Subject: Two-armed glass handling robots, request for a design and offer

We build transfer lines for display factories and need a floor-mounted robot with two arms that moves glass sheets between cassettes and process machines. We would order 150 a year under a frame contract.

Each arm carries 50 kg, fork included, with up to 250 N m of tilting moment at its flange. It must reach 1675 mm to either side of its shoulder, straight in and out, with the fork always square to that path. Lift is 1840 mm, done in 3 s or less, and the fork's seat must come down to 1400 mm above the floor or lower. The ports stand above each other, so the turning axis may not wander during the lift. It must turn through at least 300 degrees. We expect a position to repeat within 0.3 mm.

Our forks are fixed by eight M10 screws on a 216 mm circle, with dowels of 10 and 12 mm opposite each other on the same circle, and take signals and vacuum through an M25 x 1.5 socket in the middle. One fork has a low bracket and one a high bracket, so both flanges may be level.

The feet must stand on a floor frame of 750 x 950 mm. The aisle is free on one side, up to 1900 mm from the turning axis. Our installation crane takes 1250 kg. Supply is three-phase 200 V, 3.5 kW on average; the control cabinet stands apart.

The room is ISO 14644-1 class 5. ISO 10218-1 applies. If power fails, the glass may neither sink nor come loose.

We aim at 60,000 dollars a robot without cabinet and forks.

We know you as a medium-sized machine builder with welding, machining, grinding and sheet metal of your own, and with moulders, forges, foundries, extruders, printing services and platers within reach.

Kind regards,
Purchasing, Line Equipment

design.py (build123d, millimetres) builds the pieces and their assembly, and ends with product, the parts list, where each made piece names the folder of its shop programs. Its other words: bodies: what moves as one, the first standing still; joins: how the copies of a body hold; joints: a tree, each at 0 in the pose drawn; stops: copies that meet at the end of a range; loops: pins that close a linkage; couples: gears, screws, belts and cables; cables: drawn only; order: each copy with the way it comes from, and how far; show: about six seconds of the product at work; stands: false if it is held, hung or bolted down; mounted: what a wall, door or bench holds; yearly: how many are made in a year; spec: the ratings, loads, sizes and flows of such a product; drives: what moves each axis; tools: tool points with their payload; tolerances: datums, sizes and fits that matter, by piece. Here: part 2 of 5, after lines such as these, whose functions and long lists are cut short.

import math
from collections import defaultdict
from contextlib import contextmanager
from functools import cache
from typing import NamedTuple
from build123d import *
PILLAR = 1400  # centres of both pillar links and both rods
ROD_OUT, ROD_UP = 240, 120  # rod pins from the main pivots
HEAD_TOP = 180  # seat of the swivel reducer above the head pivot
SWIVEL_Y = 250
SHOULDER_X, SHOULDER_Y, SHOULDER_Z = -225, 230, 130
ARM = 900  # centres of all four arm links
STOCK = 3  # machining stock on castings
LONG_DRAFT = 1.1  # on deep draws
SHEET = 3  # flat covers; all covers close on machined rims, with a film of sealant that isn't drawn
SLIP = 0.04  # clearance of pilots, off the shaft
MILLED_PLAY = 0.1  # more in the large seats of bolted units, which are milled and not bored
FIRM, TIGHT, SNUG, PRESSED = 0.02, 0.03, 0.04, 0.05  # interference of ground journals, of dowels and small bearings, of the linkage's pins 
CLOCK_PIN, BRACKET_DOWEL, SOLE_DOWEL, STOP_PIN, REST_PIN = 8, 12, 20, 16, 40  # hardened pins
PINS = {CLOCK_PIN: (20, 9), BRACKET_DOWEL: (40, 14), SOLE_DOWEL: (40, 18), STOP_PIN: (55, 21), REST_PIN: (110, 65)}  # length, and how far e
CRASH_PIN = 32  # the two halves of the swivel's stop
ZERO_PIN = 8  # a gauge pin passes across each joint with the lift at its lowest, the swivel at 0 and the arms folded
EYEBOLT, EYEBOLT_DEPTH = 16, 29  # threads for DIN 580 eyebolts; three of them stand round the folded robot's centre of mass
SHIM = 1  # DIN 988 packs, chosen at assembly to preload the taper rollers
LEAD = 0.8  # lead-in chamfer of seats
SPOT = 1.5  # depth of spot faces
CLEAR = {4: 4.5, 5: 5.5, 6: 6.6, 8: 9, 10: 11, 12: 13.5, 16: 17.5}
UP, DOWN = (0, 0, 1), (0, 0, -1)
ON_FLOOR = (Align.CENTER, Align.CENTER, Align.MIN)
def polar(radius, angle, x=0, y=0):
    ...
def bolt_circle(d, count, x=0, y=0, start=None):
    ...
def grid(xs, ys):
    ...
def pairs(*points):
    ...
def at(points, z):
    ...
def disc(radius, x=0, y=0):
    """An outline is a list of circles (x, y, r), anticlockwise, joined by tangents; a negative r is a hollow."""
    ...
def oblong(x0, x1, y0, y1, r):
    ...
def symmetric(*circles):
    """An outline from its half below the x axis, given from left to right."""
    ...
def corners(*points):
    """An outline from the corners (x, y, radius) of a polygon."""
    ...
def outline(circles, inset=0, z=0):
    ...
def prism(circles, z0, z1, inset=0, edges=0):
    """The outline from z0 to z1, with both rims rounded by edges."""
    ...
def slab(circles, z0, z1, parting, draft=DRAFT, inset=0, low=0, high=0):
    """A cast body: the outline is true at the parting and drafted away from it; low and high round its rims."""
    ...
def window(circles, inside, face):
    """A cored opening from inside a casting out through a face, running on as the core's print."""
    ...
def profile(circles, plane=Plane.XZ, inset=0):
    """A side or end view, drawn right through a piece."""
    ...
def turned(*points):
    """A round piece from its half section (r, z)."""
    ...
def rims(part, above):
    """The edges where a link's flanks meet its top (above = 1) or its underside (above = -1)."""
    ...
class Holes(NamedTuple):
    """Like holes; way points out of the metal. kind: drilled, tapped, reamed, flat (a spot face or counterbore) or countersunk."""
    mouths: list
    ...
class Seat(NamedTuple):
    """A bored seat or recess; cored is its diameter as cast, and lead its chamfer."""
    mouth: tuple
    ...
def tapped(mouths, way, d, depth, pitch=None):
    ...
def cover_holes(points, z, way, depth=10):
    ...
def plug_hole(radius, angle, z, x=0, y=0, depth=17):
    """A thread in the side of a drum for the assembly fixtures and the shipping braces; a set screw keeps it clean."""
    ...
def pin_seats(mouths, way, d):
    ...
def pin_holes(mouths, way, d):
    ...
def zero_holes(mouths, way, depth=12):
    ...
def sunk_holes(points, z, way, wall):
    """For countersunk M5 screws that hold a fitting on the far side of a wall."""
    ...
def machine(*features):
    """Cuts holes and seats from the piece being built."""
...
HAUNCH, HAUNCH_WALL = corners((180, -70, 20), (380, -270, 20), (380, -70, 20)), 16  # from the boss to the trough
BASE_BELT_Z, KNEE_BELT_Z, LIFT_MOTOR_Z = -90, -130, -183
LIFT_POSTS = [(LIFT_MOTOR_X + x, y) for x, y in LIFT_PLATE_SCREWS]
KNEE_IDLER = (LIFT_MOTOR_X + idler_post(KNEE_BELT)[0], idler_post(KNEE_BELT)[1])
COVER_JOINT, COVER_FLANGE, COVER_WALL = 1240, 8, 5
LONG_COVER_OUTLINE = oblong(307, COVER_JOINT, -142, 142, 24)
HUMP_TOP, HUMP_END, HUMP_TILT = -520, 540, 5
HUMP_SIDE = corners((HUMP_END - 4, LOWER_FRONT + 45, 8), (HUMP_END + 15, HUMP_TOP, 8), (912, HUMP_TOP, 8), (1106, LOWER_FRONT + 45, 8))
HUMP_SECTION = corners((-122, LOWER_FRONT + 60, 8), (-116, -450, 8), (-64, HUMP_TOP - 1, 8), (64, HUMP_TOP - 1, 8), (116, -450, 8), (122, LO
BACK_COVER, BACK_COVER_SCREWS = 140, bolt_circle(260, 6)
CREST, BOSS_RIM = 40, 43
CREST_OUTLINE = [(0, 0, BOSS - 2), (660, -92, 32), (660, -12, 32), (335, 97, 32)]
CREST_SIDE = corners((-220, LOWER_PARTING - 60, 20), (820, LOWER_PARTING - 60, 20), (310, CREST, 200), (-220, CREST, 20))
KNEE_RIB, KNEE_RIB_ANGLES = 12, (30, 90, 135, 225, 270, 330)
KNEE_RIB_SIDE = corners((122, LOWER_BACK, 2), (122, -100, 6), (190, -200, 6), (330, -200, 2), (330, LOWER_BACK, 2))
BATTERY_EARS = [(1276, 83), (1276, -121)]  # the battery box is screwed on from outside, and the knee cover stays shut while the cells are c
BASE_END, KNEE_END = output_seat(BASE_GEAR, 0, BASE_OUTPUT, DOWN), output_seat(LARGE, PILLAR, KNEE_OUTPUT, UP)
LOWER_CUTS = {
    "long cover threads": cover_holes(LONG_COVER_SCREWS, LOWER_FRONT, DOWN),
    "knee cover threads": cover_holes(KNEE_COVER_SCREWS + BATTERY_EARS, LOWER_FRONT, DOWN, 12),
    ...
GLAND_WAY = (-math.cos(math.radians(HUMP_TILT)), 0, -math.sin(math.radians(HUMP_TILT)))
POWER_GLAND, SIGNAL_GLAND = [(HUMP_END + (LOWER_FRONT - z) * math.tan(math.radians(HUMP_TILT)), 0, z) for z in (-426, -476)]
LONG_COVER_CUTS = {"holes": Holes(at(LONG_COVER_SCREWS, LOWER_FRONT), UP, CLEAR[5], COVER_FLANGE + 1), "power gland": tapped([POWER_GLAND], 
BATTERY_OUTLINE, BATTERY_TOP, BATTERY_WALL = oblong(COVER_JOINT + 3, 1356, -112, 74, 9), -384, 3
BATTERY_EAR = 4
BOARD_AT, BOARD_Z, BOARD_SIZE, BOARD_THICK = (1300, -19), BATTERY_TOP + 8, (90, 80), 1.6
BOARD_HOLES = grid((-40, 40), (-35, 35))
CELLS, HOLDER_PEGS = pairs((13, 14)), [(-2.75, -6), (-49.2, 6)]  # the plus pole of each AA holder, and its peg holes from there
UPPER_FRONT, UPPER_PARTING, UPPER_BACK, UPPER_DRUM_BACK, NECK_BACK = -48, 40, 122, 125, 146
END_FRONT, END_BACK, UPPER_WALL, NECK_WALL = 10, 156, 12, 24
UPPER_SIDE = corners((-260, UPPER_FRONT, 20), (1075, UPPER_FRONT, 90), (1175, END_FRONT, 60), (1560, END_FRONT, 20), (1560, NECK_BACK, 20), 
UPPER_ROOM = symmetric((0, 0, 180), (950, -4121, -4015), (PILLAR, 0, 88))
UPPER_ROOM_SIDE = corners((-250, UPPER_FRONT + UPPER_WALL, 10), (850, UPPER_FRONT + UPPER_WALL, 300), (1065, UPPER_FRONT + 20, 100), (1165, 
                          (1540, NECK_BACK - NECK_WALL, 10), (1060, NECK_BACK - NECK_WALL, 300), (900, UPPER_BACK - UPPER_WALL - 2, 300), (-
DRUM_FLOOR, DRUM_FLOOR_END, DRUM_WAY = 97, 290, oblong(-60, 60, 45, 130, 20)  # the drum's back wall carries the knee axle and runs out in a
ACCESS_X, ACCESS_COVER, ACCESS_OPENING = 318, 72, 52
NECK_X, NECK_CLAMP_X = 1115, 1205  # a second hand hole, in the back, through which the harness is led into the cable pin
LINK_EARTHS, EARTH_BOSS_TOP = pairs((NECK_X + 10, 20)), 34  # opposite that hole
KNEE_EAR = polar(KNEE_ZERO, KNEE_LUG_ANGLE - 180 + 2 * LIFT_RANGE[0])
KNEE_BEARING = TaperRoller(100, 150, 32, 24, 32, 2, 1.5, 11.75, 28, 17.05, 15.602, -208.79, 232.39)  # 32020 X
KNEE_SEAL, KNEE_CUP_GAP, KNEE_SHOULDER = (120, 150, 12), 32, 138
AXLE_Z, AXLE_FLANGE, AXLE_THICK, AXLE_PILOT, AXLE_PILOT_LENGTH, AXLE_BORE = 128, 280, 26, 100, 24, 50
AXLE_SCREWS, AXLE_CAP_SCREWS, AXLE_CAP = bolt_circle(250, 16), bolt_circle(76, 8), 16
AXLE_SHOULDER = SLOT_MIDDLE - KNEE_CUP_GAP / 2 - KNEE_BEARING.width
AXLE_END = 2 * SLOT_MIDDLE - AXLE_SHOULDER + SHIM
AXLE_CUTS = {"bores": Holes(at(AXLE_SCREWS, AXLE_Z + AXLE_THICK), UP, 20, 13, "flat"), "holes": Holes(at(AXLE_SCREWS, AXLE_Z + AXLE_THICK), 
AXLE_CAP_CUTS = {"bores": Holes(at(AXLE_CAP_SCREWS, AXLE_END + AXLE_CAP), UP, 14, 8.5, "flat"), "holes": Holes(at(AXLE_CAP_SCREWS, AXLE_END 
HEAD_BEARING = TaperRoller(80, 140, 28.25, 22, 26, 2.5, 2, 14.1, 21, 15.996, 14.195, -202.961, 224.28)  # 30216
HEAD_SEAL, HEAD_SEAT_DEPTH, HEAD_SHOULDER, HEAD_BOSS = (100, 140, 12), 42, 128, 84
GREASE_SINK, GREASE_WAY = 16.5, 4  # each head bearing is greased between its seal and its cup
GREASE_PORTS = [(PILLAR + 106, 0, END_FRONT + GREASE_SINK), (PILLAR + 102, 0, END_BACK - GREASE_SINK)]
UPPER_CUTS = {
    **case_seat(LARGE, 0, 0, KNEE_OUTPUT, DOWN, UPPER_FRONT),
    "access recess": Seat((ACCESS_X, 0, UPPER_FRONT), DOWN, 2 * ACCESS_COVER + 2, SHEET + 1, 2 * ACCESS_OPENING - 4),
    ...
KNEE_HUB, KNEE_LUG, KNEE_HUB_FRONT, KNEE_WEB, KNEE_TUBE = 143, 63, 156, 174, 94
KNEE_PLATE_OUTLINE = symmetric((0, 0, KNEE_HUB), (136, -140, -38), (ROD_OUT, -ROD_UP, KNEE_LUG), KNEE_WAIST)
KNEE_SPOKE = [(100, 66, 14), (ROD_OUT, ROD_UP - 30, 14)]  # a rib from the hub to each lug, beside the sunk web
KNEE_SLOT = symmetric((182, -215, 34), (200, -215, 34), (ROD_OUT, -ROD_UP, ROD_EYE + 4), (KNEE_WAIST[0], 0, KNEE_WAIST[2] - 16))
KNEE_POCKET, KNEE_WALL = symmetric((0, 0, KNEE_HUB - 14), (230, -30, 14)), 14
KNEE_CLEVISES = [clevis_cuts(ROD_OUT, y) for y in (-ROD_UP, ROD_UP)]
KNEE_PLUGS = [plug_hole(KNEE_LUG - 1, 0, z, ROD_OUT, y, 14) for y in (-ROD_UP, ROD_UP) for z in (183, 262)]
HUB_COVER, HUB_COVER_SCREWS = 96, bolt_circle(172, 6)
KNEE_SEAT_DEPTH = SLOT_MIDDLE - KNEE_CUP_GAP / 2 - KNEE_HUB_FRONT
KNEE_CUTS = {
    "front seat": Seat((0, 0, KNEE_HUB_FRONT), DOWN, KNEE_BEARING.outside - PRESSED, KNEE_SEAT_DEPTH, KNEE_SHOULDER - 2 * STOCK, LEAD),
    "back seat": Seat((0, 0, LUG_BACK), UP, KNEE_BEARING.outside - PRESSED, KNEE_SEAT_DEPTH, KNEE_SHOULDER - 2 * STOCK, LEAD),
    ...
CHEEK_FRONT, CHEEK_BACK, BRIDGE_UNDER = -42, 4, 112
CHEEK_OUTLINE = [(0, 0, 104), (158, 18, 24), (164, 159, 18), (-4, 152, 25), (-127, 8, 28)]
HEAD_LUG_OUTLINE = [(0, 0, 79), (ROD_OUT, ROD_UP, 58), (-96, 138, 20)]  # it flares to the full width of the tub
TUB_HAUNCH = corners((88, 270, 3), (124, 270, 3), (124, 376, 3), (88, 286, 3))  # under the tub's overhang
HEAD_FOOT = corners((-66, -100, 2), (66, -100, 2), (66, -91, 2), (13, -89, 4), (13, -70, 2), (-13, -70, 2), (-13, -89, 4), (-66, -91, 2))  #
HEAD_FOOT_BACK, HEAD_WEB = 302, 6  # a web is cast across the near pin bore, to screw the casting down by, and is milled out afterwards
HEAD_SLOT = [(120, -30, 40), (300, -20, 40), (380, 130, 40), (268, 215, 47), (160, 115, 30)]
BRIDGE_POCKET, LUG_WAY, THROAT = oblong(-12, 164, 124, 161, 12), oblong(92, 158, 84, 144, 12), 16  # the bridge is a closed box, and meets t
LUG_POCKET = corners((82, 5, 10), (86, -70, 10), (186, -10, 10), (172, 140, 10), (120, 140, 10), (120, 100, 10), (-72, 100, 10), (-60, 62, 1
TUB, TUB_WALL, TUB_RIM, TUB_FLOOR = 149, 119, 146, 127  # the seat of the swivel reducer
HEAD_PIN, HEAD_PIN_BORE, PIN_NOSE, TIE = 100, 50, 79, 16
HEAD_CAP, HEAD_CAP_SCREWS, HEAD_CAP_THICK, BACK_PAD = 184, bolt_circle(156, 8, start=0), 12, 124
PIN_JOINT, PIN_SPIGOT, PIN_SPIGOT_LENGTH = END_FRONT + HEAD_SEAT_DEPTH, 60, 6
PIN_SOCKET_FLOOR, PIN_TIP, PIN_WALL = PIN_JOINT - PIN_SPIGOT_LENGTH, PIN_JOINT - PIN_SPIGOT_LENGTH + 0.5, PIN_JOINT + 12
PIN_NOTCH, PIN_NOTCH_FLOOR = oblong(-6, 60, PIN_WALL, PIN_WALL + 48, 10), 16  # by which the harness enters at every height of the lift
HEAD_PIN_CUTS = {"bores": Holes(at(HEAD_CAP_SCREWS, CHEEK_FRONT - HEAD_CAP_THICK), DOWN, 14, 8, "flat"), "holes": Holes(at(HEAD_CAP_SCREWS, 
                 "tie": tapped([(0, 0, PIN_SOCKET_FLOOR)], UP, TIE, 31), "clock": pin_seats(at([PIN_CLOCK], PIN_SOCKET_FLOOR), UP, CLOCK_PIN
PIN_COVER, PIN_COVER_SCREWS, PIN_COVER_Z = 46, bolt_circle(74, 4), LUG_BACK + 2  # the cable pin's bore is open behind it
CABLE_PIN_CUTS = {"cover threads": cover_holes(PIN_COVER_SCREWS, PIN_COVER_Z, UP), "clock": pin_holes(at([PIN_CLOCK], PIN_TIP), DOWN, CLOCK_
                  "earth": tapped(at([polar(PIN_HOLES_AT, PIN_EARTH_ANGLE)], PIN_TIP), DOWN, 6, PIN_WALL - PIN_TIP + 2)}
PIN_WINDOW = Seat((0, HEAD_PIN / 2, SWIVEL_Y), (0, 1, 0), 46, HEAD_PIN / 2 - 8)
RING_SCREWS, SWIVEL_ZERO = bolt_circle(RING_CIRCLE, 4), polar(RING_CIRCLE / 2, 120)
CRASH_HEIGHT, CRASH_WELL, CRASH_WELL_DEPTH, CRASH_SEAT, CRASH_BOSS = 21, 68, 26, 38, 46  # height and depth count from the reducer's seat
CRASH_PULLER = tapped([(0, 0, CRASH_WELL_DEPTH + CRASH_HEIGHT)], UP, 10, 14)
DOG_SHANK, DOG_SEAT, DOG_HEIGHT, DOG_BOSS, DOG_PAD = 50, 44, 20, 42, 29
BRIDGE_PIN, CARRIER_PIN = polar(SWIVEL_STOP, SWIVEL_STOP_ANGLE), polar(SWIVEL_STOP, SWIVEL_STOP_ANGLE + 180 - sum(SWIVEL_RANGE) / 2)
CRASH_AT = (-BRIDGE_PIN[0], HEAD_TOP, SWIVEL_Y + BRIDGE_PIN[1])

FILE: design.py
HEAD_CUTS = {
    **clevis_cuts(ROD_OUT, ROD_UP),
    "front bore": Seat((0, 0, CHEEK_FRONT), DOWN, HEAD_PIN, CHEEK_BACK - CHEEK_FRONT + 1, HEAD_PIN - 2 * STOCK, LEAD),
    "back bore": Seat((0, 0, LUG_BACK), UP, HEAD_PIN, 101, HEAD_PIN - 2 * STOCK, LEAD),
    "front threads": tapped(at(HEAD_CAP_SCREWS, CHEEK_FRONT), DOWN, 8, 19),
    "pilot": Seat((0, HEAD_TOP, SWIVEL_Y), (0, 1, 0), SWIVEL_GEAR.case + MILLED_PLAY, HEAD_TOP - TUB_FLOOR - STOCK, SWIVEL_GEAR.case - 2 * STOCK, LEAD),
    "case threads": tapped([(x, HEAD_TOP, z) for x, z in bolt_circle(SWIVEL_GEAR.case_circle, SWIVEL_GEAR.case_count, 0, SWIVEL_Y)], (0, 1, 0), SWIVEL_GEAR.case_screw, SWIVEL_GEAR.case_thread),
    "clock": pin_holes([(-SWIVEL_GEAR.case_circle / 2, HEAD_TOP, SWIVEL_Y)], (0, 1, 0), CLOCK_PIN),
    "zero": zero_holes([(-SWIVEL_ZERO[0], HEAD_TOP, SWIVEL_Y + SWIVEL_ZERO[1])], (0, 1, 0), HEAD_TOP - TUB_RIM + 1),
    "well": Seat(CRASH_AT, (0, 1, 0), CRASH_WELL, CRASH_WELL_DEPTH),
    "stop": Seat((CRASH_AT[0], HEAD_TOP - CRASH_WELL_DEPTH, CRASH_AT[2]), (0, 1, 0), CRASH_PIN, CRASH_SEAT, 0, LEAD),
    "ring threads": tapped([(x, HEAD_TOP, SWIVEL_Y + z) for x, z in RING_SCREWS], (0, 1, 0), 5, 13)}
HEAD_PLUGS = [tapped([(180 - (SLOT_MIDDLE - z) * 0.02 + 2, y, z)], (1, 0, 0), 8, 13) for y, z in ((161, 138), (152, 119), (148, 150))] + [plug_hole(57, 25, z, ROD_OUT, ROD_UP, 14) for z in (187, 266)]

# ---------------------------------------------------------------- carrier and hood
CARRIER_UNDER, CARRIER_PARTING, CARRIER_TOP, CARRIER_WALL, DECK = 2, 106, 123, 10, 160
SHOULDER_BOSS = 135
CARRIER_OUTLINE = symmetric((SHOULDER_X, -SHOULDER_Y, SHOULDER_BOSS), (-30, -215, -50), (0, 0, 152))
CARRIER_FLOOR, CARRIER_RIB, CARRIER_RIB_TOP, CARRIER_RIB_THICK = oblong(-150, 160, -180, 180, 60), [(-170, 127), (135, 66)], 108, 18  # they take the arms' moment to the swivel
CARRIER_WEB, CARRIER_WEB_THICK = [CARRIER_RIB[0], (-45, 102)], 26  # so far each rib rises to the deck
SHOULDER_RING = SHOULDER_Z - MEDIUM.flange_to - seat_ring(MEDIUM)  # underside of the ring that seats a shoulder's reducer
WEB_HAUNCH, WEB_HAUNCH_GAP = [(-262, 128, 21), (-150, 126, 22)], 3  # each web sweeps into its ring in a haunch, clear of the reducer's case
WEB_HAUNCH_SIDE = corners((-185, -10, 1), (0, -10, 1), (0, DECK, 1), (-290, DECK, 1), (-290, SHOULDER_RING + 2, 1), (-185, 46, 60))
HOOD_FLANGE = symmetric((-72, -56, 75), (290, -89, 42))
WEB_HEAD = (CARRIER_WEB[1][0], -CARRIER_WEB[1][1], -15)  # under the deck each web has a head, which blends into the wall on both sides and into its rib
DECK_ROOM = symmetric((-92, -50, 45), WEB_HEAD, (-18, -109, 12), (*HOOD_FLANGE[1][:2], HOOD_FLANGE[1][2] - CARRIER_WALL))
TAIL_SIDE = corners((-200, 98, 12), (238, 98, 20), (360, 165, 12), (360, 200, 12), (-200, 200, 12))
DECK_OPENING = corners((-122, -84, 50), (88, -84, 15), (88, -60, 4), (238, -60, 12), (238, 60, 12), (88, 60, 4), (88, 84, 15), (-122, 84, 50))
HOOD_SIDE = corners((-150, DECK - 30, 8), (345, DECK - 30, 8), (330, 200, 20), (262, 335, 30), (256, 388, 14), (92, 388, 60), (-82, 326, 40), (-140, 245, 40))
HOOD_SCREWS = pairs((-45, 124), (115, 124), (275, 124), (325, 55), (-140, 35))
HOOD_INSET, HOOD_WALL, HOOD_FOOT = 15, 5, 8
SWIVEL_BELT_Z = 140
BELLY_X, BELLY_COVER, BELLY_OPENING = -240, 85, 60
BELLY_OUTLINE = [(BELLY_X, -SHOULDER_Y, BELLY_COVER), (BELLY_X, SHOULDER_Y, BELLY_COVER)]
BELLY_SCREWS = grid((BELLY_X - 73, BELLY_X + 73), (-230, -78, 78, 230)) + pairs((BELLY_X, SHOULDER_Y + 73))
CEILING, BLOCK_X, VALVES_X, UNIT_SCREWS = 102, -228, -280, pairs((0, 18))  # the distribution block and the valves hang under it
SHOULDER_ZERO = 141  # radius of the zero hole in the rib on the first link's tail
SWIVEL_END = output_seat(SWIVEL_GEAR, 0, 0, DOWN)
SHOULDER_SEATS = {side: case_seat(MEDIUM, SHOULDER_X, side * SHOULDER_Y, SHOULDER_Z, UP, CARRIER_TOP) for side in (1, -1)}
CARRIER_CUTS = {
    "hood threads": cover_holes(HOOD_SCREWS, DECK, UP, 9),
    "motor threads": tapped(at([(SWIVEL_MOTOR_X + x, y) for x, y in MOTOR_PLATE_SCREWS], DECK), UP, 6, 15),
    "belly threads": cover_holes(BELLY_SCREWS, 0, DOWN, 15),
    "stop": Seat((*CARRIER_PIN, 0), DOWN, DOG_SHANK, DOG_SEAT, 0, LEAD),
    "zero": zero_holes(at([SWIVEL_ZERO], CARRIER_UNDER), DOWN),
    "shoulder zeros": zero_holes(at(pairs((SHOULDER_X, SHOULDER_Y - SHOULDER_ZERO)), CARRIER_TOP), UP),
    **{name: sunk_holes([(x, y) for _, y in UNIT_SCREWS], CARRIER_TOP, UP, CARRIER_TOP - CEILING) for name, x in (("block", BLOCK_X), ("valves", VALVES_X))}}
CARRIER_PLUGS = [plug_hole(SHOULDER_BOSS - 1.5, 90 * side, 47, SHOULDER_X, side * SHOULDER_Y) for side in (1, -1)]
HOOD_HOLES = Holes(at(HOOD_SCREWS, DECK), DOWN, CLEAR[5], HOOD_FOOT + 1)

# ---------------------------------------------------------------- arms
FIRST_UNDER, FIRST_PARTING, FIRST_BEAM, FIRST_TOP, FIRST_RIM, FIRST_WALL = 1, 70, 106, 134, -43, 8
FIRST_OUTLINE = symmetric((0, 0, SHOULDER_BOSS - 1), (330, -705, -600), (ARM, 0, 105))
FIRST_SIDE = corners((-200, FIRST_UNDER, 10), (538, FIRST_UNDER, 20), (562, FIRST_RIM - STOCK, 12), (1060, FIRST_RIM - STOCK, 10), (1060, FIRST_TOP + STOCK, 10), (825, FIRST_TOP + STOCK, 150), (690, FIRST_BEAM, 200), (335, FIRST_BEAM, 300), (125, FIRST_TOP + STOCK, 300), (-200, FIRST_TOP + STOCK, 10))
FIRST_RIM_TOP, MOTOR_LANE_Z = -9, -1  # a deep rim edges the opening under the elbow, and the lines pass the motor above it
FIRST_FRAME, FIRST_FRAME_WAY = oblong(542, 556, -110, 110, 1), oblong(-68, 68, 12, 92, 25)  # a cross frame takes the elbow's twist into the closed beam; belt and harness pass through it
FIRST_ROOM_SIDE = corners((-200, 9, 10), (560, 9, 14), (572, FIRST_RIM_TOP, 8), (1060, FIRST_RIM_TOP, 10), (1060, 116.5, 10), (790, 116.5, 100), (695, FIRST_BEAM - FIRST_WALL, 200), (330, FIRST_BEAM - FIRST_WALL, 300), (190, 116.5, 200), (-200, 116.5, 10))
FIRST_FLOOR, FIRST_FLOOR_FLAT, FIRST_FLOOR_END = MEDIUM.wall + SPOT, 130, 215  # the floor is thick round the shoulder, and runs out in a cone
FIRST_TIES, FIRST_LANE = (235, 375, 515), 30  # the harness is tied to the floor below the belt, 30 beside the link's centre line
TAIL_RIB = oblong(-SHOULDER_ZERO - 9, 20 - SHOULDER_BOSS, -11, 11, 9)
ELBOW_ZERO, NOSE_EAR = 113, oblong(ARM + 90, ARM + 122, -10, 10, 8)
ELBOW_STOP, STOP_BOSS, ELBOW_GROOVE, GROOVE_SWEEP = 109, 18, 30, 140  # a pin on the first link runs in a groove under the elbow ring, and stops the arm 2 degrees past its stroke
SHOULDER_COVER, SHOULDER_OPENING, SHOULDER_COVER_SCREWS = 124, 102, bolt_circle(228, 8)
HATCH_OUTLINE, HATCH_OPENING, HATCH_SCREWS = oblong(-90, 90, -72, 72, 22), oblong(-70, 70, -52, 52, 15), grid((-65, 0, 65), (-62, 62))
FIRST_HATCH, SECOND_HATCH = 111, 134
FIRST_HATCH_OPENING = oblong(-70, 70, -52, 52, 35)  # rounder than the second link's, as this beam is twisted harder
IDLER_X, IDLER_Y = idler_post(ARM_BELT)  # from the elbow
LEDGE, MOTOR_BELT_Z, FIRST_BELT_Z, SECOND_BELT_Z = 20, 40, 74, 80
LEDGE_FROM, LEDGE_TO, LEDGE_IN, LEDGE_OUT = 630, 880, 66, 83
SLEEVE_PLATE, SLEEVE_PLATE_SCREWS = 6, pairs((-35, 75))
SLEEVE_PLATE_OUTLINE = symmetric((-35, -74, 9), (0, 0, 28))
HOUSING_DEPTH, HOUSING_FLANGE, HOUSING_WALL = 93, 6, 5
HOUSING_OUTLINE = symmetric((587, -78, 22), (ARM, 0, 100))
HOUSING_SIDE = corners((500, FIRST_RIM - HOUSING_DEPTH, 8), (865, FIRST_RIM - HOUSING_DEPTH, 16), (1030, FIRST_RIM + 18, 8), (1030, 40, 8), (500, 40, 8))
HOUSING_SCREWS = pairs((606, 93), (790, 93), polar(93, 62, ARM))
HOUSING_HOLES = Holes(at(HOUSING_SCREWS, FIRST_RIM), UP, CLEAR[5], HOUSING_FLANGE + 1)
FIRST_OPENING = symmetric((634, -30, 55), (ARM, 0, 85))  # its corners are as round as the motor plate lets them be
SHOULDER_END, ELBOW_END = output_seat(MEDIUM, 0, 0, DOWN), output_seat(SMALL, ARM, FIRST_TOP, UP)
FIRST_CUTS = {
    "cover threads": cover_holes(SHOULDER_COVER_SCREWS, FIRST_TOP, UP),
    "hatch threads": cover_holes([(ARM - IDLER_X + x, y) for x, y in HATCH_SCREWS], FIRST_HATCH, UP, 16),
    "idler seat": Holes([(ARM - IDLER_X, -IDLER_Y, FIRST_BELT_Z - IDLER_HEIGHT + STOCK)], UP, 32, STOCK, "flat"),
    "idler thread": tapped([(ARM - IDLER_X, -IDLER_Y, FIRST_BELT_Z - IDLER_HEIGHT)], UP, IDLER_SCREW, 22),
    "housing threads": cover_holes(HOUSING_SCREWS, FIRST_RIM, DOWN, 13),
    "motor threads": tapped(at([(ARM_MOTOR_X + x, y) for x, y in MOTOR_PLATE_SCREWS], LEDGE), DOWN, 6, 15),
    "sleeve threads": tapped(at([(ARM + x, y) for x, y in SLEEVE_PLATE_SCREWS], LEDGE), DOWN, 6, 15),
    "shoulder clamp": sunk_holes([(113, 0)], FIRST_TOP, UP, SMALL.wall + SPOT),
    "floor clamps": sunk_holes(grid(FIRST_TIES, (FIRST_LANE,)), FIRST_UNDER, DOWN, FIRST_WALL),
    "stop": pin_seats([(ARM - ELBOW_STOP, 0, FIRST_TOP)], UP, STOP_PIN),
    "elbow zero": zero_holes([(ARM + ELBOW_ZERO, 0, FIRST_TOP)], UP),
    "zero": zero_holes([(-SHOULDER_ZERO, 0, FIRST_UNDER)], DOWN, 30),
    "zero way": Holes([(-SHOULDER_ZERO, 0, FIRST_TOP)], UP, ZERO_PIN + 1, FIRST_TOP - FIRST_UNDER - 25)}
FIRST_PLUGS = [plug_hole(SHOULDER_BOSS - 3, angle, z, depth=14) for angle, z in ((171, 18), (171, 118))] + [plug_hole(103, -50, 122, ARM, depth=14)]

SECOND_UNDER, SECOND_PARTING, SECOND_BEAM, SECOND_TOP, SECOND_WALL = 20, 30, 123, 153, 7
ELBOW_RING, RING_UNDER, RING_TOP, ELBOW_DRUM, WRIST_DRUM, BEAM_HALF = 130, 5, 56, 106, 101, 93
WRIST_OUTPUT, WRIST_RIM = 154, 18
ELBOW_CAP, ELBOW_OPENING, ELBOW_CAP_SCREWS = 101, 78, bolt_circle(180, 6)
WRIST_COVER_OUTLINE = symmetric((670, -58, 24), (ARM, 0, 97))
WRIST_OPENING = symmetric((680, -48, 14), (ARM, 0, 79))
WRIST_COVER_SCREWS = pairs((660, 66), (790, 81), polar(86, 60, ARM)) + [polar(86, 0, ARM)]
HAND_COVER_OUTLINE, HAND_OPENING, HAND_COVER_SCREWS = oblong(365, 545, -74, 8, 16), oblong(387, 523, -54, -12, 10), grid((378, 455, 532), (-64, -2))
SECOND_TIES, SECOND_LANE = (270, 445, 620), 58
WRIST_ZERO, GROOVE_FLOOR = 110, PINS[STOP_PIN][1] + 2
ELBOW_SEAT, WRIST_SEAT = case_seat(SMALL, 0, 0, 0, DOWN, RING_UNDER), case_seat(SMALL, ARM, 0, WRIST_OUTPUT, UP, SECOND_TOP)
SECOND_CUTS = {
    "cap threads": cover_holes(ELBOW_CAP_SCREWS, SECOND_TOP, UP),
    "hatch threads": cover_holes([(IDLER_X + x, y) for x, y in HATCH_SCREWS], SECOND_HATCH, UP),
    "idler seat": Holes([(IDLER_X, IDLER_Y, SECOND_BELT_Z - IDLER_HEIGHT + STOCK)], UP, 32, STOCK, "flat"),
    "idler thread": tapped([(IDLER_X, IDLER_Y, SECOND_BELT_Z - IDLER_HEIGHT)], UP, IDLER_SCREW, 22),
    "elbow clamp": sunk_holes([(135, SECOND_LANE)], SECOND_BEAM, UP, SECOND_WALL),
    "floor clamps": sunk_holes(grid(SECOND_TIES, (SECOND_LANE,)), SECOND_UNDER, DOWN, SECOND_WALL),
    "elbow zero": zero_holes([(-ELBOW_ZERO, 0, RING_UNDER)], DOWN, RING_TOP - RING_UNDER + 1),
    "wrist zero": zero_holes([(ARM - WRIST_ZERO, 0, SECOND_TOP)], UP),
    "cover threads": cover_holes(WRIST_COVER_SCREWS + HAND_COVER_SCREWS, WRIST_RIM, DOWN, 11)}
SECOND_PLUGS = [plug_hole(WRIST_DRUM - 1.6, angle, 93, ARM) for angle in (-8, 8)] + [plug_hole(WRIST_DRUM - 0.6, 0, 52, ARM), plug_hole(ELBOW_DRUM - 1, 180, 67)]

FLANGE, FLANGE_HUB, FLANGE_STEP, FLANGE_THICK, FLANGE_RECESS = 246, 124, 5, 18, 8
FORK_CIRCLE = 216  # eight M10 threads, and dowel holes of two sizes, so that a fork fits one way only; the forks bring a low and a high bracket, and so pass each other
FLANGE_SCREWS = bolt_circle(SMALL.output_circle, SMALL.output_count)
FLANGE_CUTS = {
    "bores": Holes(at(FLANGE_SCREWS, FLANGE_THICK), UP, 18, 10.5, "flat"),
    "holes": Holes(at(FLANGE_SCREWS, FLANGE_THICK), UP, CLEAR[SMALL.output_screw], FLANGE_THICK + 1),
    "clock": Holes([(SMALL.output_circle / 2, 0, FLANGE_THICK)], UP, CLOCK_PIN, FLANGE_THICK + 1, "reamed"),
    "zeros": zero_holes(at(pairs((0, WRIST_ZERO)), FLANGE_THICK), UP, FLANGE_THICK - FLANGE_STEP + 1),
    "fork threads": tapped(at(bolt_circle(FORK_CIRCLE, 8), FLANGE_THICK), UP, 10, FLANGE_THICK - FLANGE_STEP + 1),
    **{f"fork dowel {d}": Holes([(side * FORK_CIRCLE / 2, 0, FLANGE_THICK)], UP, d, FLANGE_THICK - FLANGE_STEP + 1, "reamed") for side, d in ((1, 10), (-1, 12))},
    "socket": tapped([(0, 0, FLANGE_THICK)], UP, 25, FLANGE_THICK - FLANGE_RECESS + 1, 1.5)}

# Cable sleeves stand still inside the fast hollow shafts: the reducer, and how far the pulley ends from the collar
SLEEVE_TIP = {shaft: math.ceil(end) + 1 for shaft, end in SHAFT_END.items()}
SLEEVES = {
    "knee": (LARGE, LARGE.length + KNEE_OUTPUT - KNEE_BELT_Z + (WIDE_BELT + PULLEY_RIMS) / 2),
    "swivel": (SWIVEL_GEAR, SWIVEL_GEAR.length + SWIVEL_BELT_Z + (NARROW_BELT + PULLEY_RIMS) / 2),
    "shoulder": (MEDIUM, MEDIUM.length + FIRST_BELT_Z + (NARROW_BELT + PULLEY_RIMS) / 2),
    "elbow": (SMALL, FIRST_TOP - LEDGE + SLEEVE_PLATE + SECOND_BELT_Z + (NARROW_BELT + PULLEY_RIMS) / 2),
    "wrist": (SMALL, PILOT_HEIGHT + WRIST_OUTPUT - SECOND_BELT_Z + (NARROW_BELT + PULLEY_RIMS) / 2)}


# ================================================================ base
@cache
def base_plate_body():
    with BuildPart() as body:
        add(slab(PLATE_OUTLINE, PLATE_UNDER, PLATE_TOP, PLATE_UNDER, 3, high=3))
        add(slab(DECK_OUTLINE, PLATE_TOP, DECK_TOP, PLATE_TOP, 66, high=20))
        add(slab(oblong(*PEDESTAL_SEAT, 12), PLATE_TOP - 4, PEDESTAL_PAD + STOCK, PLATE_TOP - 4, 3))
        add(slab(oblong(*BRACKET_SEAT, 10), PLATE_TOP - 4, BRACKET_PAD + STOCK, PLATE_TOP - 4, 3))
        for shape in KEEL_OUTLINES:
            add(slab(shape, KEEL, PLATE_UNDER, PLATE_UNDER, 20))
        for x, y, sx, sy, long in FEET:
            add(slab(oblong(*sorted((x + sx * 6, x + sx * FOOT_WIDE)), *sorted((y + sy * 6, y + sy * long)), 18), FOOT - STOCK, PLATE_UNDER, PLATE_UNDER, 3))
    return body.part


def make_base_plate():
    with BuildPart() as plate:
        cast(base_plate_body())
        for x, y, sx, sy, long in FEET:
            face_off(oblong(*sorted((x, x + sx * (FOOT_WIDE + 2))), *sorted((y, y + sy * (long + 2))), 1), FOOT, DOWN)
        face_off(oblong(*PEDESTAL_SEAT, 1), PEDESTAL_PAD, UP)
        face_off(oblong(*BRACKET_SEAT, 1), BRACKET_PAD, UP)
        machine(*BASE_SEATS, BUFFER_SEAT, *BASE_CUTS.values())
    return plate.part


def foot_layout(long, hand):
    """Outline, anchor holes and screw holes of a left-hand (hand = 1) or right-hand foot, from its outer corner."""
    screws = FOOT_THREADS if (long, hand) == (FOOT_WIDE, 1) else FOOT_HOLES
    return oblong(*sorted((0, hand * FOOT_WIDE)), 0, long, 14), [(hand * x, y) for x, y in ANCHORS[long]], screws._replace(mouths=[(hand * x, y, z) for x, y, z in screws.mouths])


def foot(long, hand):
    shape, anchors, screws = foot_layout(long, hand)
    with BuildPart() as plate:
        add(prism(shape, 0, FOOT))
        with Locations(*anchors):
            Hole(ANCHOR / 2, 2 * FOOT)
        machine(screws)
    return plate.part


def make_front_left_foot():
    return foot(FOOT_WIDE, 1)


def make_front_right_foot():
    return foot(FOOT_WIDE, -1)


def make_back_left_foot():
    return foot(FOOT_LONG, -1)


def make_back_right_foot():
    return foot(FOOT_LONG, 1)


@cache
def rod_bracket_body():
    arch = profile([(-BRACKET_LUG + 6, -10, 8), (BRACKET_LUG - 6, -10, 8), (0, BRACKET_PIN, BRACKET_LUG)])
    with BuildPart() as body:
        for front, back in ((LUG_FRONT - 5.5, SLOT_FRONT + 1), (SLOT_BACK - 1, LUG_BACK + 1)):
            add(slab(oblong(-76, 76, front, back, 6), -STOCK, BRACKET_PIN + BRACKET_LUG + 1, -STOCK, LONG_DRAFT) & arch)
        add(slab(BRACKET_OUTLINE, -STOCK, BRACKET_FOOT, -STOCK, 3, high=2))
    return body.part


def make_rod_bracket():
    with BuildPart() as bracket:
        cast(rod_bracket_body())
        split(bisect_by=Plane.XY)
        split(bisect_by=Plane((0, LUG_FRONT, 0), z_dir=(0, 1, 0)))
        machine(*BRACKET_CUTS.values(), BRACKET_PLUG)
    return bracket.part

@cache
def pedestal_body():
    legs = corners((-190, PEDESTAL_SOLE - 6, 8), (190, PEDESTAL_SOLE - 6, 8), (168, 10, 8), (-168, 10, 8))
    with BuildPart() as body:
        for shape, front, edge in ((disc(PEDESTAL_DRUM), PEDESTAL_FRONT - STOCK, 0), (legs, LEGS_FRONT, 3), (disc(PEDESTAL_COLLAR), -232, 10), (DUCT_OUTLINE, PEDESTAL_FRONT - STOCK, 0), (BOX_OUTLINE, BOX_FRONT, 4)):
            add(slab(shape, front, PEDESTAL_BACK, PEDESTAL_PARTING, LONG_DRAFT, low=edge))
    return body.part


@cache
def pedestal_hollows():
    ring_front = BASE_OUTPUT - BASE_GEAR.flange_to - seat_ring(BASE_GEAR)
    with BuildPart() as room:
        add(prism(disc(PEDESTAL_DRUM - 17), PEDESTAL_FRONT + 20, ring_front))
        add(prism(disc(BASE_GEAR.case / 2 + 3), WEB_BACK, ring_front))
        add(prism(oblong(-156, 156, PEDESTAL_SOLE + 34, -20, 20), LEGS_FRONT + 14, ring_front))
        add(prism(oblong(-30, 30, 120, 212, 10), PEDESTAL_FRONT + 20, ring_front - 8))
        for way in (oblong(-262, -120, -110, BOX_TOP - 16, 6), oblong(-277, -192, -130, BOX_TOP - 16, 6)):
            add(prism(way, BOX_FRONT + BOX_WALL, ring_front))
        add(BOX_FACE * prism(BOX_WINDOW, -30, 4 * STOCK))
        for pocket in (oblong(-277, -202, -130, BOX_TOP - 16, 6), oblong(-30, 30, 198, 212, 6), disc(16, 156, -144), disc(16, -156, -144)):
            add(prism(pocket, ring_front - 20, PEDESTAL_BACK - BOX_WALL))
        add(turned((112, WEB_FRONT), (166, WEB_FRONT), (166, WEB_BACK), (112, WEB_BACK)), mode=Mode.SUBTRACT)
    return room.part, window(disc(PEDESTAL_OPENING), PEDESTAL_FRONT + 25, PEDESTAL_FRONT), case_core(BASE_GEAR, 0, 0, BASE_OUTPUT, UP, PEDESTAL_BACK, padded=True)


def make_pedestal():
    with BuildPart() as pedestal:
        cast(pedestal_body(), *pedestal_hollows())
        face_off(disc(240), PEDESTAL_FRONT, DOWN)
        split(bisect_by=Plane((0, PEDESTAL_SOLE, 0), z_dir=(0, 1, 0)))
        split(bisect_by=BOX_FACE, keep=Keep.BOTTOM)
        machine(*PEDESTAL_CUTS.values())
    return pedestal.part


# ================================================================ pillar
def lower_trough(z0, z1, inset=0):
    """The long part of the lower link between two levels; its knee drum flares from the cover to the upper link."""
    def level(z):
        t = (z - LOWER_FRONT) / (LOWER_PARTING - LOWER_FRONT)
        return outline([tuple(a + (b - a) * t for a, b in zip(p, q)) for p, q in zip(LOWER_FACE, LOWER_SOLE)], inset, z)
    with BuildPart() as trough:
        loft([level(z0), level(z1)], ruled=True)
    return trough.part


def crest(inset):
    with BuildPart() as part:
        add(slab(CREST_OUTLINE, LOWER_PARTING - 2 * inset, CREST + 10, LOWER_PARTING - 2 * inset, inset=inset))
        add(profile(CREST_SIDE, inset=inset), mode=Mode.INTERSECT)
    return part.part


@cache
def lower_link_body():
    with BuildPart() as body:
        add(lower_trough(LOWER_FRONT - STOCK, LOWER_PARTING))
        add(slab(LOWER_SOLE, LOWER_PARTING, LOWER_BACK, LOWER_PARTING, 3, high=5))
        add(slab(LOWER_BOSS, BASE_OUTPUT + STOCK, LOWER_BACK, LOWER_PARTING, low=8, high=5))
        add(slab(LOWER_BOSS, LOWER_FRONT, LOWER_PARTING, LOWER_PARTING, inset=1) & profile(HAUNCH))
        add(crest(0))
        add(slab(disc(BACK_COVER + 2), CREST, BOSS_RIM + STOCK, CREST, 5))
        add(slab(disc(BASE_GEAR.output / 2 + 3), BASE_OUTPUT - STOCK, BASE_OUTPUT + STOCK, BASE_OUTPUT + STOCK, 5))
        for pad in (disc(LARGE.output / 2 + 3, PILLAR), disc(BELT_WELL + 10, LIFT_MOTOR_X), disc(REST_BOSS, *REST_AT)):
            add(slab(pad, LOWER_BACK, KNEE_OUTPUT + STOCK, LOWER_BACK, 5))
        add(slab(disc(24, *polar(KNEE_ZERO - 10, KNEE_LUG_ANGLE, PILLAR)), KNEE_LUG_FRONT, LOWER_BACK, LOWER_PARTING, 3, low=4))  # lug under the knee
    return body.part


@cache
def lower_link_hollows():
    floor = LOWER_BACK - LOWER_WALL
    with BuildPart() as room:
        add(lower_trough(LOWER_FRONT + LOWER_RIM, floor, LOWER_WALL))
        fillet(room.edges().filter_by(Plane.XY), 6)
        add(prism(LOWER_BOSS, BASE_OUTPUT + LARGE.wall + SPOT, floor, LOWER_WALL + 2, 6))
        add(prism(LOWER_BOSS, LOWER_FRONT, floor, LOWER_WALL + 4) & profile(HAUNCH, inset=HAUNCH_WALL))
        add(crest(LOWER_WALL + 2))
        add(prism(disc(KNEE_DRUM + 10, PILLAR), KNEE_OUTPUT - LARGE.wall - SPOT, KNEE_OUTPUT), mode=Mode.SUBTRACT)
        rib = extrude(Plane.XZ * outline(KNEE_RIB_SIDE), amount=KNEE_RIB / 2, both=True, mode=Mode.PRIVATE)
        with Locations(*[Pos(PILLAR, 0) * Rot(0, 0, angle) for angle in KNEE_RIB_ANGLES]):
            add(rib, mode=Mode.SUBTRACT)
        for (x, y), top in [(post, LIFT_MOTOR_Z + LIFT_PLATE) for post in LIFT_POSTS] + [(KNEE_IDLER, KNEE_BELT_Z + IDLER_HEIGHT)]:
            add(slab(disc(14, x, y), top - STOCK, LOWER_BACK, top, -4), mode=Mode.SUBTRACT)
        add(slab(disc(REST_BOSS - 3, *REST_AT), REST_BOSS_TOP, LOWER_BACK, REST_BOSS_TOP, -4), mode=Mode.SUBTRACT)
        add(prism(disc(12, *polar(*BASE_ZERO)), BASE_OUTPUT, LOWER_BACK), mode=Mode.SUBTRACT)
        with Locations(Plane(LINK_EYEBOLT, z_dir=(0, -1, 0))):
            Cylinder(EYEBOLT, EYEBOLT_DEPTH + 14, align=ON_FLOOR, mode=Mode.SUBTRACT)
        add(slab(disc(BELT_WELL, LIFT_MOTOR_X), floor, BELT_WELL_FLOOR, floor, 30))
    pilot = LARGE.pilot / 2 - STOCK - 1
    return (room.part, window(LOWER_OPENING, LOWER_FRONT + LOWER_RIM + 4, LOWER_FRONT), window(disc(KNEE_OPENING, PILLAR), LOWER_FRONT + LOWER_RIM + 4, LOWER_FRONT),
            window(disc(BACK_OPENING), CREST - LOWER_WALL - 6, BOSS_RIM), window(disc(pilot), BASE_OUTPUT + 30, BASE_OUTPUT), window(disc(pilot, PILLAR), KNEE_OUTPUT - 30, KNEE_OUTPUT))


def make_lower_link():
    with BuildPart() as link:
        cast(lower_link_body(), *lower_link_hollows())
        face_off(oblong(250, 1650, -250, 250, 1), LOWER_FRONT, DOWN)
        face_off(disc(150), BASE_OUTPUT, DOWN)
        face_off(disc(BOSS), BOSS_RIM, UP)
        face_off(oblong(LIFT_MOTOR_X - BELT_WELL - 12, 1650, -250, 250, 1), KNEE_OUTPUT, UP)
        machine(*BASE_END.values(), *KNEE_END.values(), *LOWER_CUTS.values())
    return link.part


def hump(inset):
    with BuildPart() as part:
        add(profile(HUMP_SIDE, inset=inset))
        add(profile(HUMP_SECTION, Plane.YZ, inset), mode=Mode.INTERSECT)
    return part.part


@cache
def long_cover_body():
    with BuildPart() as body:
        add(hump(0))
        split(bisect_by=Plane.XY.offset(LOWER_FRONT), keep=Keep.BOTTOM)
        add(slab(LONG_COVER_OUTLINE, LOWER_FRONT - COVER_FLANGE, LOWER_FRONT + STOCK, LOWER_FRONT + STOCK, 3, low=2))
        add(slab(oblong(1100, 1200, -116, 116, 12), LOWER_FRONT - COVER_FLANGE - 5, LOWER_FRONT - 2, LOWER_FRONT - COVER_FLANGE, 30))
    return body.part


@cache
def long_cover_hollows():
    with BuildPart() as room:
        add(hump(COVER_WALL))
        split(bisect_by=Plane((HUMP_END + 21, 0, POWER_GLAND[2]), z_dir=GLAND_WAY), keep=Keep.BOTTOM)
        split(bisect_by=Plane.XY.offset(LOWER_FRONT + STOCK), keep=Keep.BOTTOM)
    return room.part, window(oblong(HUMP_END + 20, 1030, -110, 110, 10), LOWER_FRONT, LOWER_FRONT + STOCK)


def make_long_cover():
    with BuildPart() as cover:
        cast(long_cover_body(), *long_cover_hollows())
        split(bisect_by=Plane.XY.offset(LOWER_FRONT), keep=Keep.BOTTOM)
        machine(*LONG_COVER_CUTS.values())
    return cover.part


def make_battery_box():
    foot = LOWER_FRONT - SHEET
    bosses = [(BOARD_AT[0] + x, BOARD_AT[1] + y) for x, y in BOARD_HOLES]
    with BuildPart() as box:
        add(slab(BATTERY_OUTLINE, BATTERY_TOP, foot, foot, 2, low=7))
        add(slab(BATTERY_OUTLINE, BATTERY_TOP + BATTERY_WALL, foot, foot, 2, BATTERY_WALL, low=4), mode=Mode.SUBTRACT)
        for x, y in BATTERY_EARS:
            add(prism([(x, y, 7), (x, y - math.copysign(4, y), 7)], foot - BATTERY_EAR, foot))
        with Locations(*at(bosses, BATTERY_TOP + 2)):
            Cylinder(4.5, BOARD_Z - BATTERY_TOP - 2, align=ON_FLOOR)
        machine(Holes(at(bosses, BOARD_Z), UP, 2.2, 6), Holes(at(BATTERY_EARS, foot), UP, CLEAR[5], BATTERY_EAR + 1))
    return box.part


def make_battery_board():
    with BuildPart() as board:
        with BuildSketch():
            Rectangle(*BOARD_SIZE)
            with Locations(*BOARD_HOLES):
                Circle(1.6, mode=Mode.SUBTRACT)
            with Locations(*CELLS), Locations(*HOLDER_PEGS):
                Circle(1.3, mode=Mode.SUBTRACT)
        extrude(amount=BOARD_THICK)
    return board.part


def upper_beam(plan, side, edges):
    with BuildPart() as beam:
        add(slab(plan, UPPER_FRONT - 5, END_BACK, UPPER_PARTING))
        add(profile(side), mode=Mode.INTERSECT)
        fillet(rims(beam.part, 1) + rims(beam.part, -1), edges)
    return beam.part


@cache
def upper_link_body():
    with BuildPart() as body:
        add(upper_beam(UPPER_OUTLINE, UPPER_SIDE, 20))
        add(slab(disc(KNEE_DRUM), UPPER_FRONT, UPPER_DRUM_BACK, UPPER_PARTING, low=3, high=10))
        add(slab(disc(AXLE_FLANGE / 2 + 2), UPPER_DRUM_BACK, AXLE_Z + STOCK, UPPER_DRUM_BACK, 5))
        add(slab(disc(HEAD_BOSS, PILLAR), UPPER_BACK, END_BACK + STOCK, UPPER_BACK))
        add(slab(oblong(PILLAR + 70, GREASE_PORTS[1][0], -11, 11, 4), UPPER_BACK, END_BACK - 5, UPPER_BACK, high=2))  # lug for the grease port
        add(slab(disc(13, *KNEE_EAR), UPPER_FRONT, UPPER_PARTING, UPPER_PARTING))
    return body.part


@cache
def upper_link_hollows():
    ring_back, floor = KNEE_OUTPUT + LARGE.flange_to + seat_ring(LARGE), UPPER_BACK - UPPER_WALL - 2
    shoulders = (END_FRONT + HEAD_SEAT_DEPTH + 10, END_BACK - HEAD_SEAT_DEPTH - 10)
    with BuildPart() as room:
        add(upper_beam(UPPER_ROOM, UPPER_ROOM_SIDE, 12))
        add(prism(disc(KNEE_DRUM - 4), UPPER_FRONT, UPPER_BACK), mode=Mode.SUBTRACT)
        add(prism(disc(KNEE_DRUM - 22), ring_back, DRUM_FLOOR, edges=10))
        add(profile(DRUM_WAY, Plane.YZ) & prism(oblong(KNEE_DRUM - 60, KNEE_DRUM + 10, -70, 70, 2), 0, DRUM_FLOOR))
        add(turned((0, DRUM_FLOOR), (KNEE_DRUM + 12, DRUM_FLOOR), (DRUM_FLOOR_END, floor), (DRUM_FLOOR_END, UPPER_BACK), (0, UPPER_BACK)), mode=Mode.SUBTRACT)
        add(prism(disc(ACCESS_COVER + 6, ACCESS_X), UPPER_FRONT, UPPER_FRONT + 22), mode=Mode.SUBTRACT)
        add(prism([(*point, 12) for point in LINK_EARTHS], UPPER_FRONT, EARTH_BOSS_TOP), mode=Mode.SUBTRACT)
        add(prism(oblong(PILLAR + 70, PILLAR + 100, -10, 10, 4), END_FRONT, END_FRONT + GREASE_SINK + 10), mode=Mode.SUBTRACT)
        for z0, z1 in ((END_FRONT, shoulders[0]), (shoulders[1], END_BACK)):
            add(prism(disc(83, PILLAR), z0, z1), mode=Mode.SUBTRACT)
        add(prism(disc(HEAD_SHOULDER / 2 - STOCK, PILLAR), END_FRONT + 20, END_BACK - 20))
    seat = HEAD_BEARING.outside / 2 - STOCK - 1
    return (room.part, case_core(LARGE, 0, 0, KNEE_OUTPUT, DOWN, UPPER_FRONT, padded=True), window(disc(AXLE_PILOT / 2 - STOCK - 1), DRUM_FLOOR - 5, AXLE_Z), window(disc(ACCESS_OPENING, ACCESS_X), UPPER_FRONT + 30, UPPER_FRONT),
            window(disc(ACCESS_OPENING, NECK_X), NECK_BACK - NECK_WALL - 10, NECK_BACK),
            window(disc(seat, PILLAR), END_FRONT + HEAD_SEAT_DEPTH - STOCK, END_FRONT), window(disc(seat, PILLAR), END_BACK - HEAD_SEAT_DEPTH + STOCK, END_BACK))


def make_upper_link():
    with BuildPart() as link:
        cast(upper_link_body(), *upper_link_hollows())
        face_off(disc(KNEE_DRUM), AXLE_Z, UP)
        face_off(disc(95, PILLAR), END_BACK, UP)
        machine(*UPPER_CUTS.values())
    return link.part


def knee_axle_section():
    bore, pilot, flange, track, journal = AXLE_BORE / 2, (AXLE_PILOT + PRESSED) / 2, AXLE_FLANGE / 2, KNEE_SEAL[0] / 2, (KNEE_BEARING.bore + FIRM) / 2
    start, face = AXLE_Z - AXLE_PILOT_LENGTH, AXLE_Z + AXLE_THICK
    return [(bore, start), (pilot - 1, start), (pilot, start + 2), (pilot, AXLE_Z), (flange - 1, AXLE_Z), (flange, AXLE_Z + 1), (flange, face - 1), (flange - 1, face), (track + 3, face), (track, face + 3),
            (track, AXLE_SHOULDER - 2), (track - 1, AXLE_SHOULDER), (journal, AXLE_SHOULDER), (journal, AXLE_END - 3), (journal - 1, AXLE_END), (bore, AXLE_END)]


def make_knee_axle():
    with BuildPart() as axle:
        add(turned(*knee_axle_section()))
        machine(*AXLE_CUTS.values())
    return axle.part


def axle_cap_section():
    r, top = KNEE_SEAL[0] / 2, AXLE_END + AXLE_CAP
    return [(0, top), (r - 1, top), (r, top - 1), (r, AXLE_END), (0, AXLE_END)]


def make_axle_cap():
    """Screwed down on the axle's end, it preloads both bearings through a pack of shims."""
    with BuildPart() as cap:
        add(turned(*axle_cap_section()))
        machine(*AXLE_CAP_CUTS.values())
    return cap.part


@cache
def knee_plate_body():
    with BuildPart() as body:
        add(slab(KNEE_PLATE_OUTLINE, KNEE_WEB, LUG_BACK - 2, SLOT_MIDDLE, LONG_DRAFT, low=3, high=3))
        add(slab(disc(KNEE_HUB - 5), KNEE_HUB_FRONT, KNEE_WEB, KNEE_WEB, 3, low=3))
        add(slab(disc(HUB_COVER + 2), LUG_BACK - 2, LUG_BACK + STOCK, LUG_BACK - 2, 3))
        for side in (1, -1):
            add(slab(disc(KNEE_LUG - 4.5, ROD_OUT, side * ROD_UP), LUG_FRONT - STOCK, KNEE_WEB, KNEE_WEB, 3))
            add(slab([(x, side * y, r) for x, y, r in KNEE_SPOKE], LUG_FRONT + 4, KNEE_WEB, KNEE_WEB, 20, low=3))
    return body.part


@cache
def knee_plate_hollows():
    with BuildPart() as pocket:
        add(prism(KNEE_POCKET, KNEE_WEB + KNEE_WALL, LUG_BACK - 2 - KNEE_WALL, edges=6))
        add(prism(disc(KNEE_TUBE), KNEE_HUB_FRONT, LUG_BACK), mode=Mode.SUBTRACT)
        with Locations(Plane(KNEE_CUTS["eyebolt"].mouths[0], z_dir=KNEE_CUTS["eyebolt"].way)):
            Cylinder(EYEBOLT, EYEBOLT_DEPTH + 10, align=(Align.CENTER, Align.CENTER, Align.MAX), mode=Mode.SUBTRACT)
    seat, sink = disc(KNEE_BEARING.outside / 2 - STOCK - 2), KNEE_SEAT_DEPTH - STOCK
    return (pocket.part, slab(KNEE_SLOT, SLOT_FRONT, SLOT_BACK, SLOT_MIDDLE), prism(disc(KNEE_SHOULDER / 2 - STOCK), KNEE_HUB_FRONT, LUG_BACK),
            window(seat, KNEE_HUB_FRONT + sink, KNEE_HUB_FRONT), window(seat, LUG_BACK - sink, LUG_BACK))


def make_knee_plate():
    with BuildPart() as plate:
        cast(knee_plate_body(), *knee_plate_hollows())
        face_off(disc(KNEE_HUB), LUG_BACK, UP)
        for y in (-ROD_UP, ROD_UP):
            face_off(disc(KNEE_LUG, ROD_OUT, y), LUG_FRONT, DOWN)
        machine(*KNEE_CUTS.values(), *[cut for clevis in KNEE_CLEVISES for cut in clevis.values()], *KNEE_PLUGS)
    return plate.part


def make_rod():
    with BuildPart() as rod:
        add(prism(ROD_OUTLINE, 0, ROD_THICK))
        machine(*ROD_SEATS, *ROD_BORES, ROD_TOOLING)
    return rod.part


def rod_pin_section():
    """It is tight in lug, bearing and bush, so the linkage has no backlash."""
    cap, seat, journal, face = PIN_CAP / 2, (PIN_SEAT + SNUG) / 2, (ROD_BEARING[0] + FIRM) / 2, LUG_FRONT - PIN_CAP_THICK
    shoulder = ROD_FRONT + ROD_SHOULDER
    return [(0, face), (cap - 1, face), (cap, face + 1), (cap, LUG_FRONT), (seat, LUG_FRONT), (seat, shoulder - 0.5), (seat - 0.5, shoulder), (journal, shoulder), (journal, PIN_END - 1), (journal - 1, PIN_END), (0, PIN_END)]


def make_rod_pin():
    with BuildPart() as pin:
        add(turned(*rod_pin_section()))
        machine(*PIN_CUTS.values())
    return pin.part


def pin_bush_section():
    """Pressed into the far lug and against the bearing's inner rings; one screw clamps them to the pin's shoulder."""
    seat, bore, start, hole = (PIN_SEAT + SNUG) / 2, ROD_BEARING[0] / 2, ROD_FRONT + ROD_THICK - ROD_SHOULDER, CLEAR[12] / 2
    return [(bore + 0.5, start), (seat - 0.5, start), (seat, start + 0.5), (seat, BUSH_END - 1), (seat - 1, BUSH_END), (hole, BUSH_END), (hole, PIN_END + BUSH_GAP), (bore, PIN_END + BUSH_GAP), (bore, start + 0.5)]


def make_pin_bush():
    return turned(*pin_bush_section())


@cache
def head_bracket_body():
    top = Plane((0, 0, 0), x_dir=(1, 0, 0), z_dir=(0, -1, 0))
    with BuildPart() as body:
        for under, over, radius in ((TUB_RIM, HEAD_TOP + 2 * STOCK, TUB), (BRIDGE_UNDER, TUB_RIM + 8, TUB_WALL)):
            add(slab(oblong(-200, 200, under, over, 6), 40, SWIVEL_Y + TUB + 5, SLOT_MIDDLE, LONG_DRAFT) & profile([(0, SLOT_MIDDLE, radius + 1), (0, SWIVEL_Y, radius)], top))
        add(slab(CHEEK_OUTLINE, CHEEK_FRONT + 2, LUG_FRONT + 10, SLOT_MIDDLE, LONG_DRAFT, low=5))
        add(profile(oblong(-150, BRIDGE_UNDER, CHEEK_BACK, LUG_BACK, THROAT), Plane.YZ), mode=Mode.SUBTRACT)
        add(slab(HEAD_LUG_OUTLINE, LUG_FRONT + 2, LUG_BACK - 2, SLOT_MIDDLE, LONG_DRAFT, high=5))
        add(profile(TUB_HAUNCH, Plane.YZ) & profile([(0, SLOT_MIDDLE, TUB_WALL - 22), (0, SWIVEL_Y + 30, TUB_WALL - 35)], top))
        add(prism(HEAD_FOOT, LUG_FRONT + 2, HEAD_FOOT_BACK))
        add(slab(disc(PIN_CAP / 2 + 1, ROD_OUT, ROD_UP), LUG_FRONT - STOCK, LUG_FRONT + 2, LUG_FRONT + 2, 3))
        add(slab(disc(HEAD_CAP / 2 + 1), CHEEK_FRONT - 2 * STOCK, CHEEK_FRONT + 2, CHEEK_FRONT + 2, 3))
        add(slab(disc(BACK_PAD / 2), LUG_BACK - 3, LUG_BACK + STOCK, LUG_BACK - 3, 3))
    return body.part


@cache
def head_bracket_hollows():
    with BuildPart() as tub:
        with Locations(Plane((0, TUB_FLOOR, SWIVEL_Y), z_dir=(0, 1, 0))):
            Cylinder(SWIVEL_GEAR.case / 2 - STOCK, HEAD_TOP - TUB_FLOOR + 10, align=ON_FLOOR)
            Cylinder(PIN_WINDOW.d / 2, TUB_FLOOR - 20, align=(Align.CENTER, Align.CENTER, Align.MAX))
    with BuildPart() as pocket:
        add(prism(LUG_POCKET, LUG_FRONT + 15, LUG_BACK - 15, edges=5))
        add(profile(oblong(-70, PIN_WINDOW.d / 2 + 10, SWIVEL_Y - PIN_WINDOW.d / 2 - 10, LUG_BACK + 40, 30)), mode=Mode.SUBTRACT)  # walls in the harness's way
    with BuildPart() as bridge:
        add(prism(BRIDGE_POCKET, CHEEK_BACK, 130, edges=6))
        with Locations(Plane(CRASH_AT, z_dir=(0, -1, 0))):
            Cylinder(CRASH_BOSS, HEAD_TOP - BRIDGE_UNDER, align=ON_FLOOR, mode=Mode.SUBTRACT)
    bore = HEAD_PIN / 2 - STOCK - 2
    return (bridge.part, prism(LUG_WAY, 112, SLOT_FRONT - 8), prism(HEAD_SLOT, SLOT_FRONT, SLOT_BACK), pocket.part, tub.part,
            prism(disc(bore), CHEEK_FRONT + HEAD_WEB, CHEEK_BACK + 2), window(disc(bore), LUG_BACK - 102, LUG_BACK), prism(disc(HEAD_PIN / 2 + 2), LUG_FRONT - 2, LUG_BACK - 100))

def make_head_bracket():
    with BuildPart() as bracket:
        cast(head_bracket_body(), *head_bracket_hollows())
        split(bisect_by=Plane((0, HEAD_TOP, 0), z_dir=(0, -1, 0)))
        split(bisect_by=Plane.XY.offset(CHEEK_FRONT))
        face_off(disc(BACK_PAD / 2 + 3), LUG_BACK, UP)
        face_off(disc(PIN_CAP / 2 + 2, ROD_OUT, ROD_UP), LUG_FRONT, DOWN)
        machine(*HEAD_CUTS.values(), *HEAD_PLUGS)
    return bracket.part


def head_pin_section():
    """Each pin is tight in its cheek and its bearing, and preloads that through a pack of shims, which comes out with it through the seal."""
    r, journal, cap, socket = (HEAD_PIN + SNUG) / 2, (HEAD_BEARING.bore + FIRM) / 2, HEAD_CAP / 2, PIN_SPIGOT / 2
    out, shoulder = CHEEK_FRONT - HEAD_CAP_THICK, PIN_JOINT - HEAD_BEARING.width - SHIM
    return [(0, out), (cap - 1, out), (cap, out + 1), (cap, CHEEK_FRONT), (r, CHEEK_FRONT), (r, shoulder - 1.5), (r - 1, shoulder), (journal, shoulder), (journal, PIN_JOINT - 1), (journal - 1, PIN_JOINT),
            (socket + LEAD, PIN_JOINT), (socket, PIN_JOINT - LEAD), (socket, PIN_SOCKET_FLOOR), (0, PIN_SOCKET_FLOOR)]


def make_head_pin():
    with BuildPart() as pin:
        add(turned(*head_pin_section()))
        machine(*HEAD_PIN_CUTS.values())
    return pin.part


def cable_pin_section():
    r, journal, nose, spigot, bore, hole = (HEAD_PIN + SNUG) / 2, (HEAD_BEARING.bore + FIRM) / 2, PIN_NOSE / 2, (PIN_SPIGOT - SLIP) / 2, HEAD_PIN_BORE / 2, CLEAR[TIE] / 2
    start = END_BACK - HEAD_SEAT_DEPTH
    shoulder = start + HEAD_BEARING.width + SHIM
    return [(bore, PIN_COVER_Z), (r - 1, PIN_COVER_Z), (r, PIN_COVER_Z - 1), (r, shoulder + 1.5), (r - 1, shoulder), (journal, shoulder), (journal, start + 1), (nose, start), (nose, PIN_JOINT + 1), (nose - 1, PIN_JOINT),
            (spigot, PIN_JOINT), (spigot, PIN_TIP + 1), (spigot - 1, PIN_TIP), (hole, PIN_TIP), (hole, PIN_WALL), (bore, PIN_WALL)]


def make_cable_pin():
    """The far head pin: the harness runs through it and up into the swivel."""
    with BuildPart() as pin:
        add(turned(*cable_pin_section()))
        extrude(Plane.XZ.offset(-PIN_NOTCH_FLOOR) * outline(PIN_NOTCH), amount=HEAD_PIN, dir=(0, -1, 0), mode=Mode.SUBTRACT)
        machine(*CABLE_PIN_CUTS.values(), PIN_WINDOW)
    return pin.part


def crash_pin_section():
    """From the floor of its well."""
    r, top = (CRASH_PIN + SNUG) / 2, CRASH_WELL_DEPTH + CRASH_HEIGHT
    return [(0, top), (r - 1, top), (r, top - 1), (r, 2 - CRASH_SEAT), (r - 1, -CRASH_SEAT), (0, -CRASH_SEAT)]


def make_crash_pin():
    with BuildPart() as pin:
        add(turned(*crash_pin_section()))
        machine(CRASH_PULLER)
    return pin.part
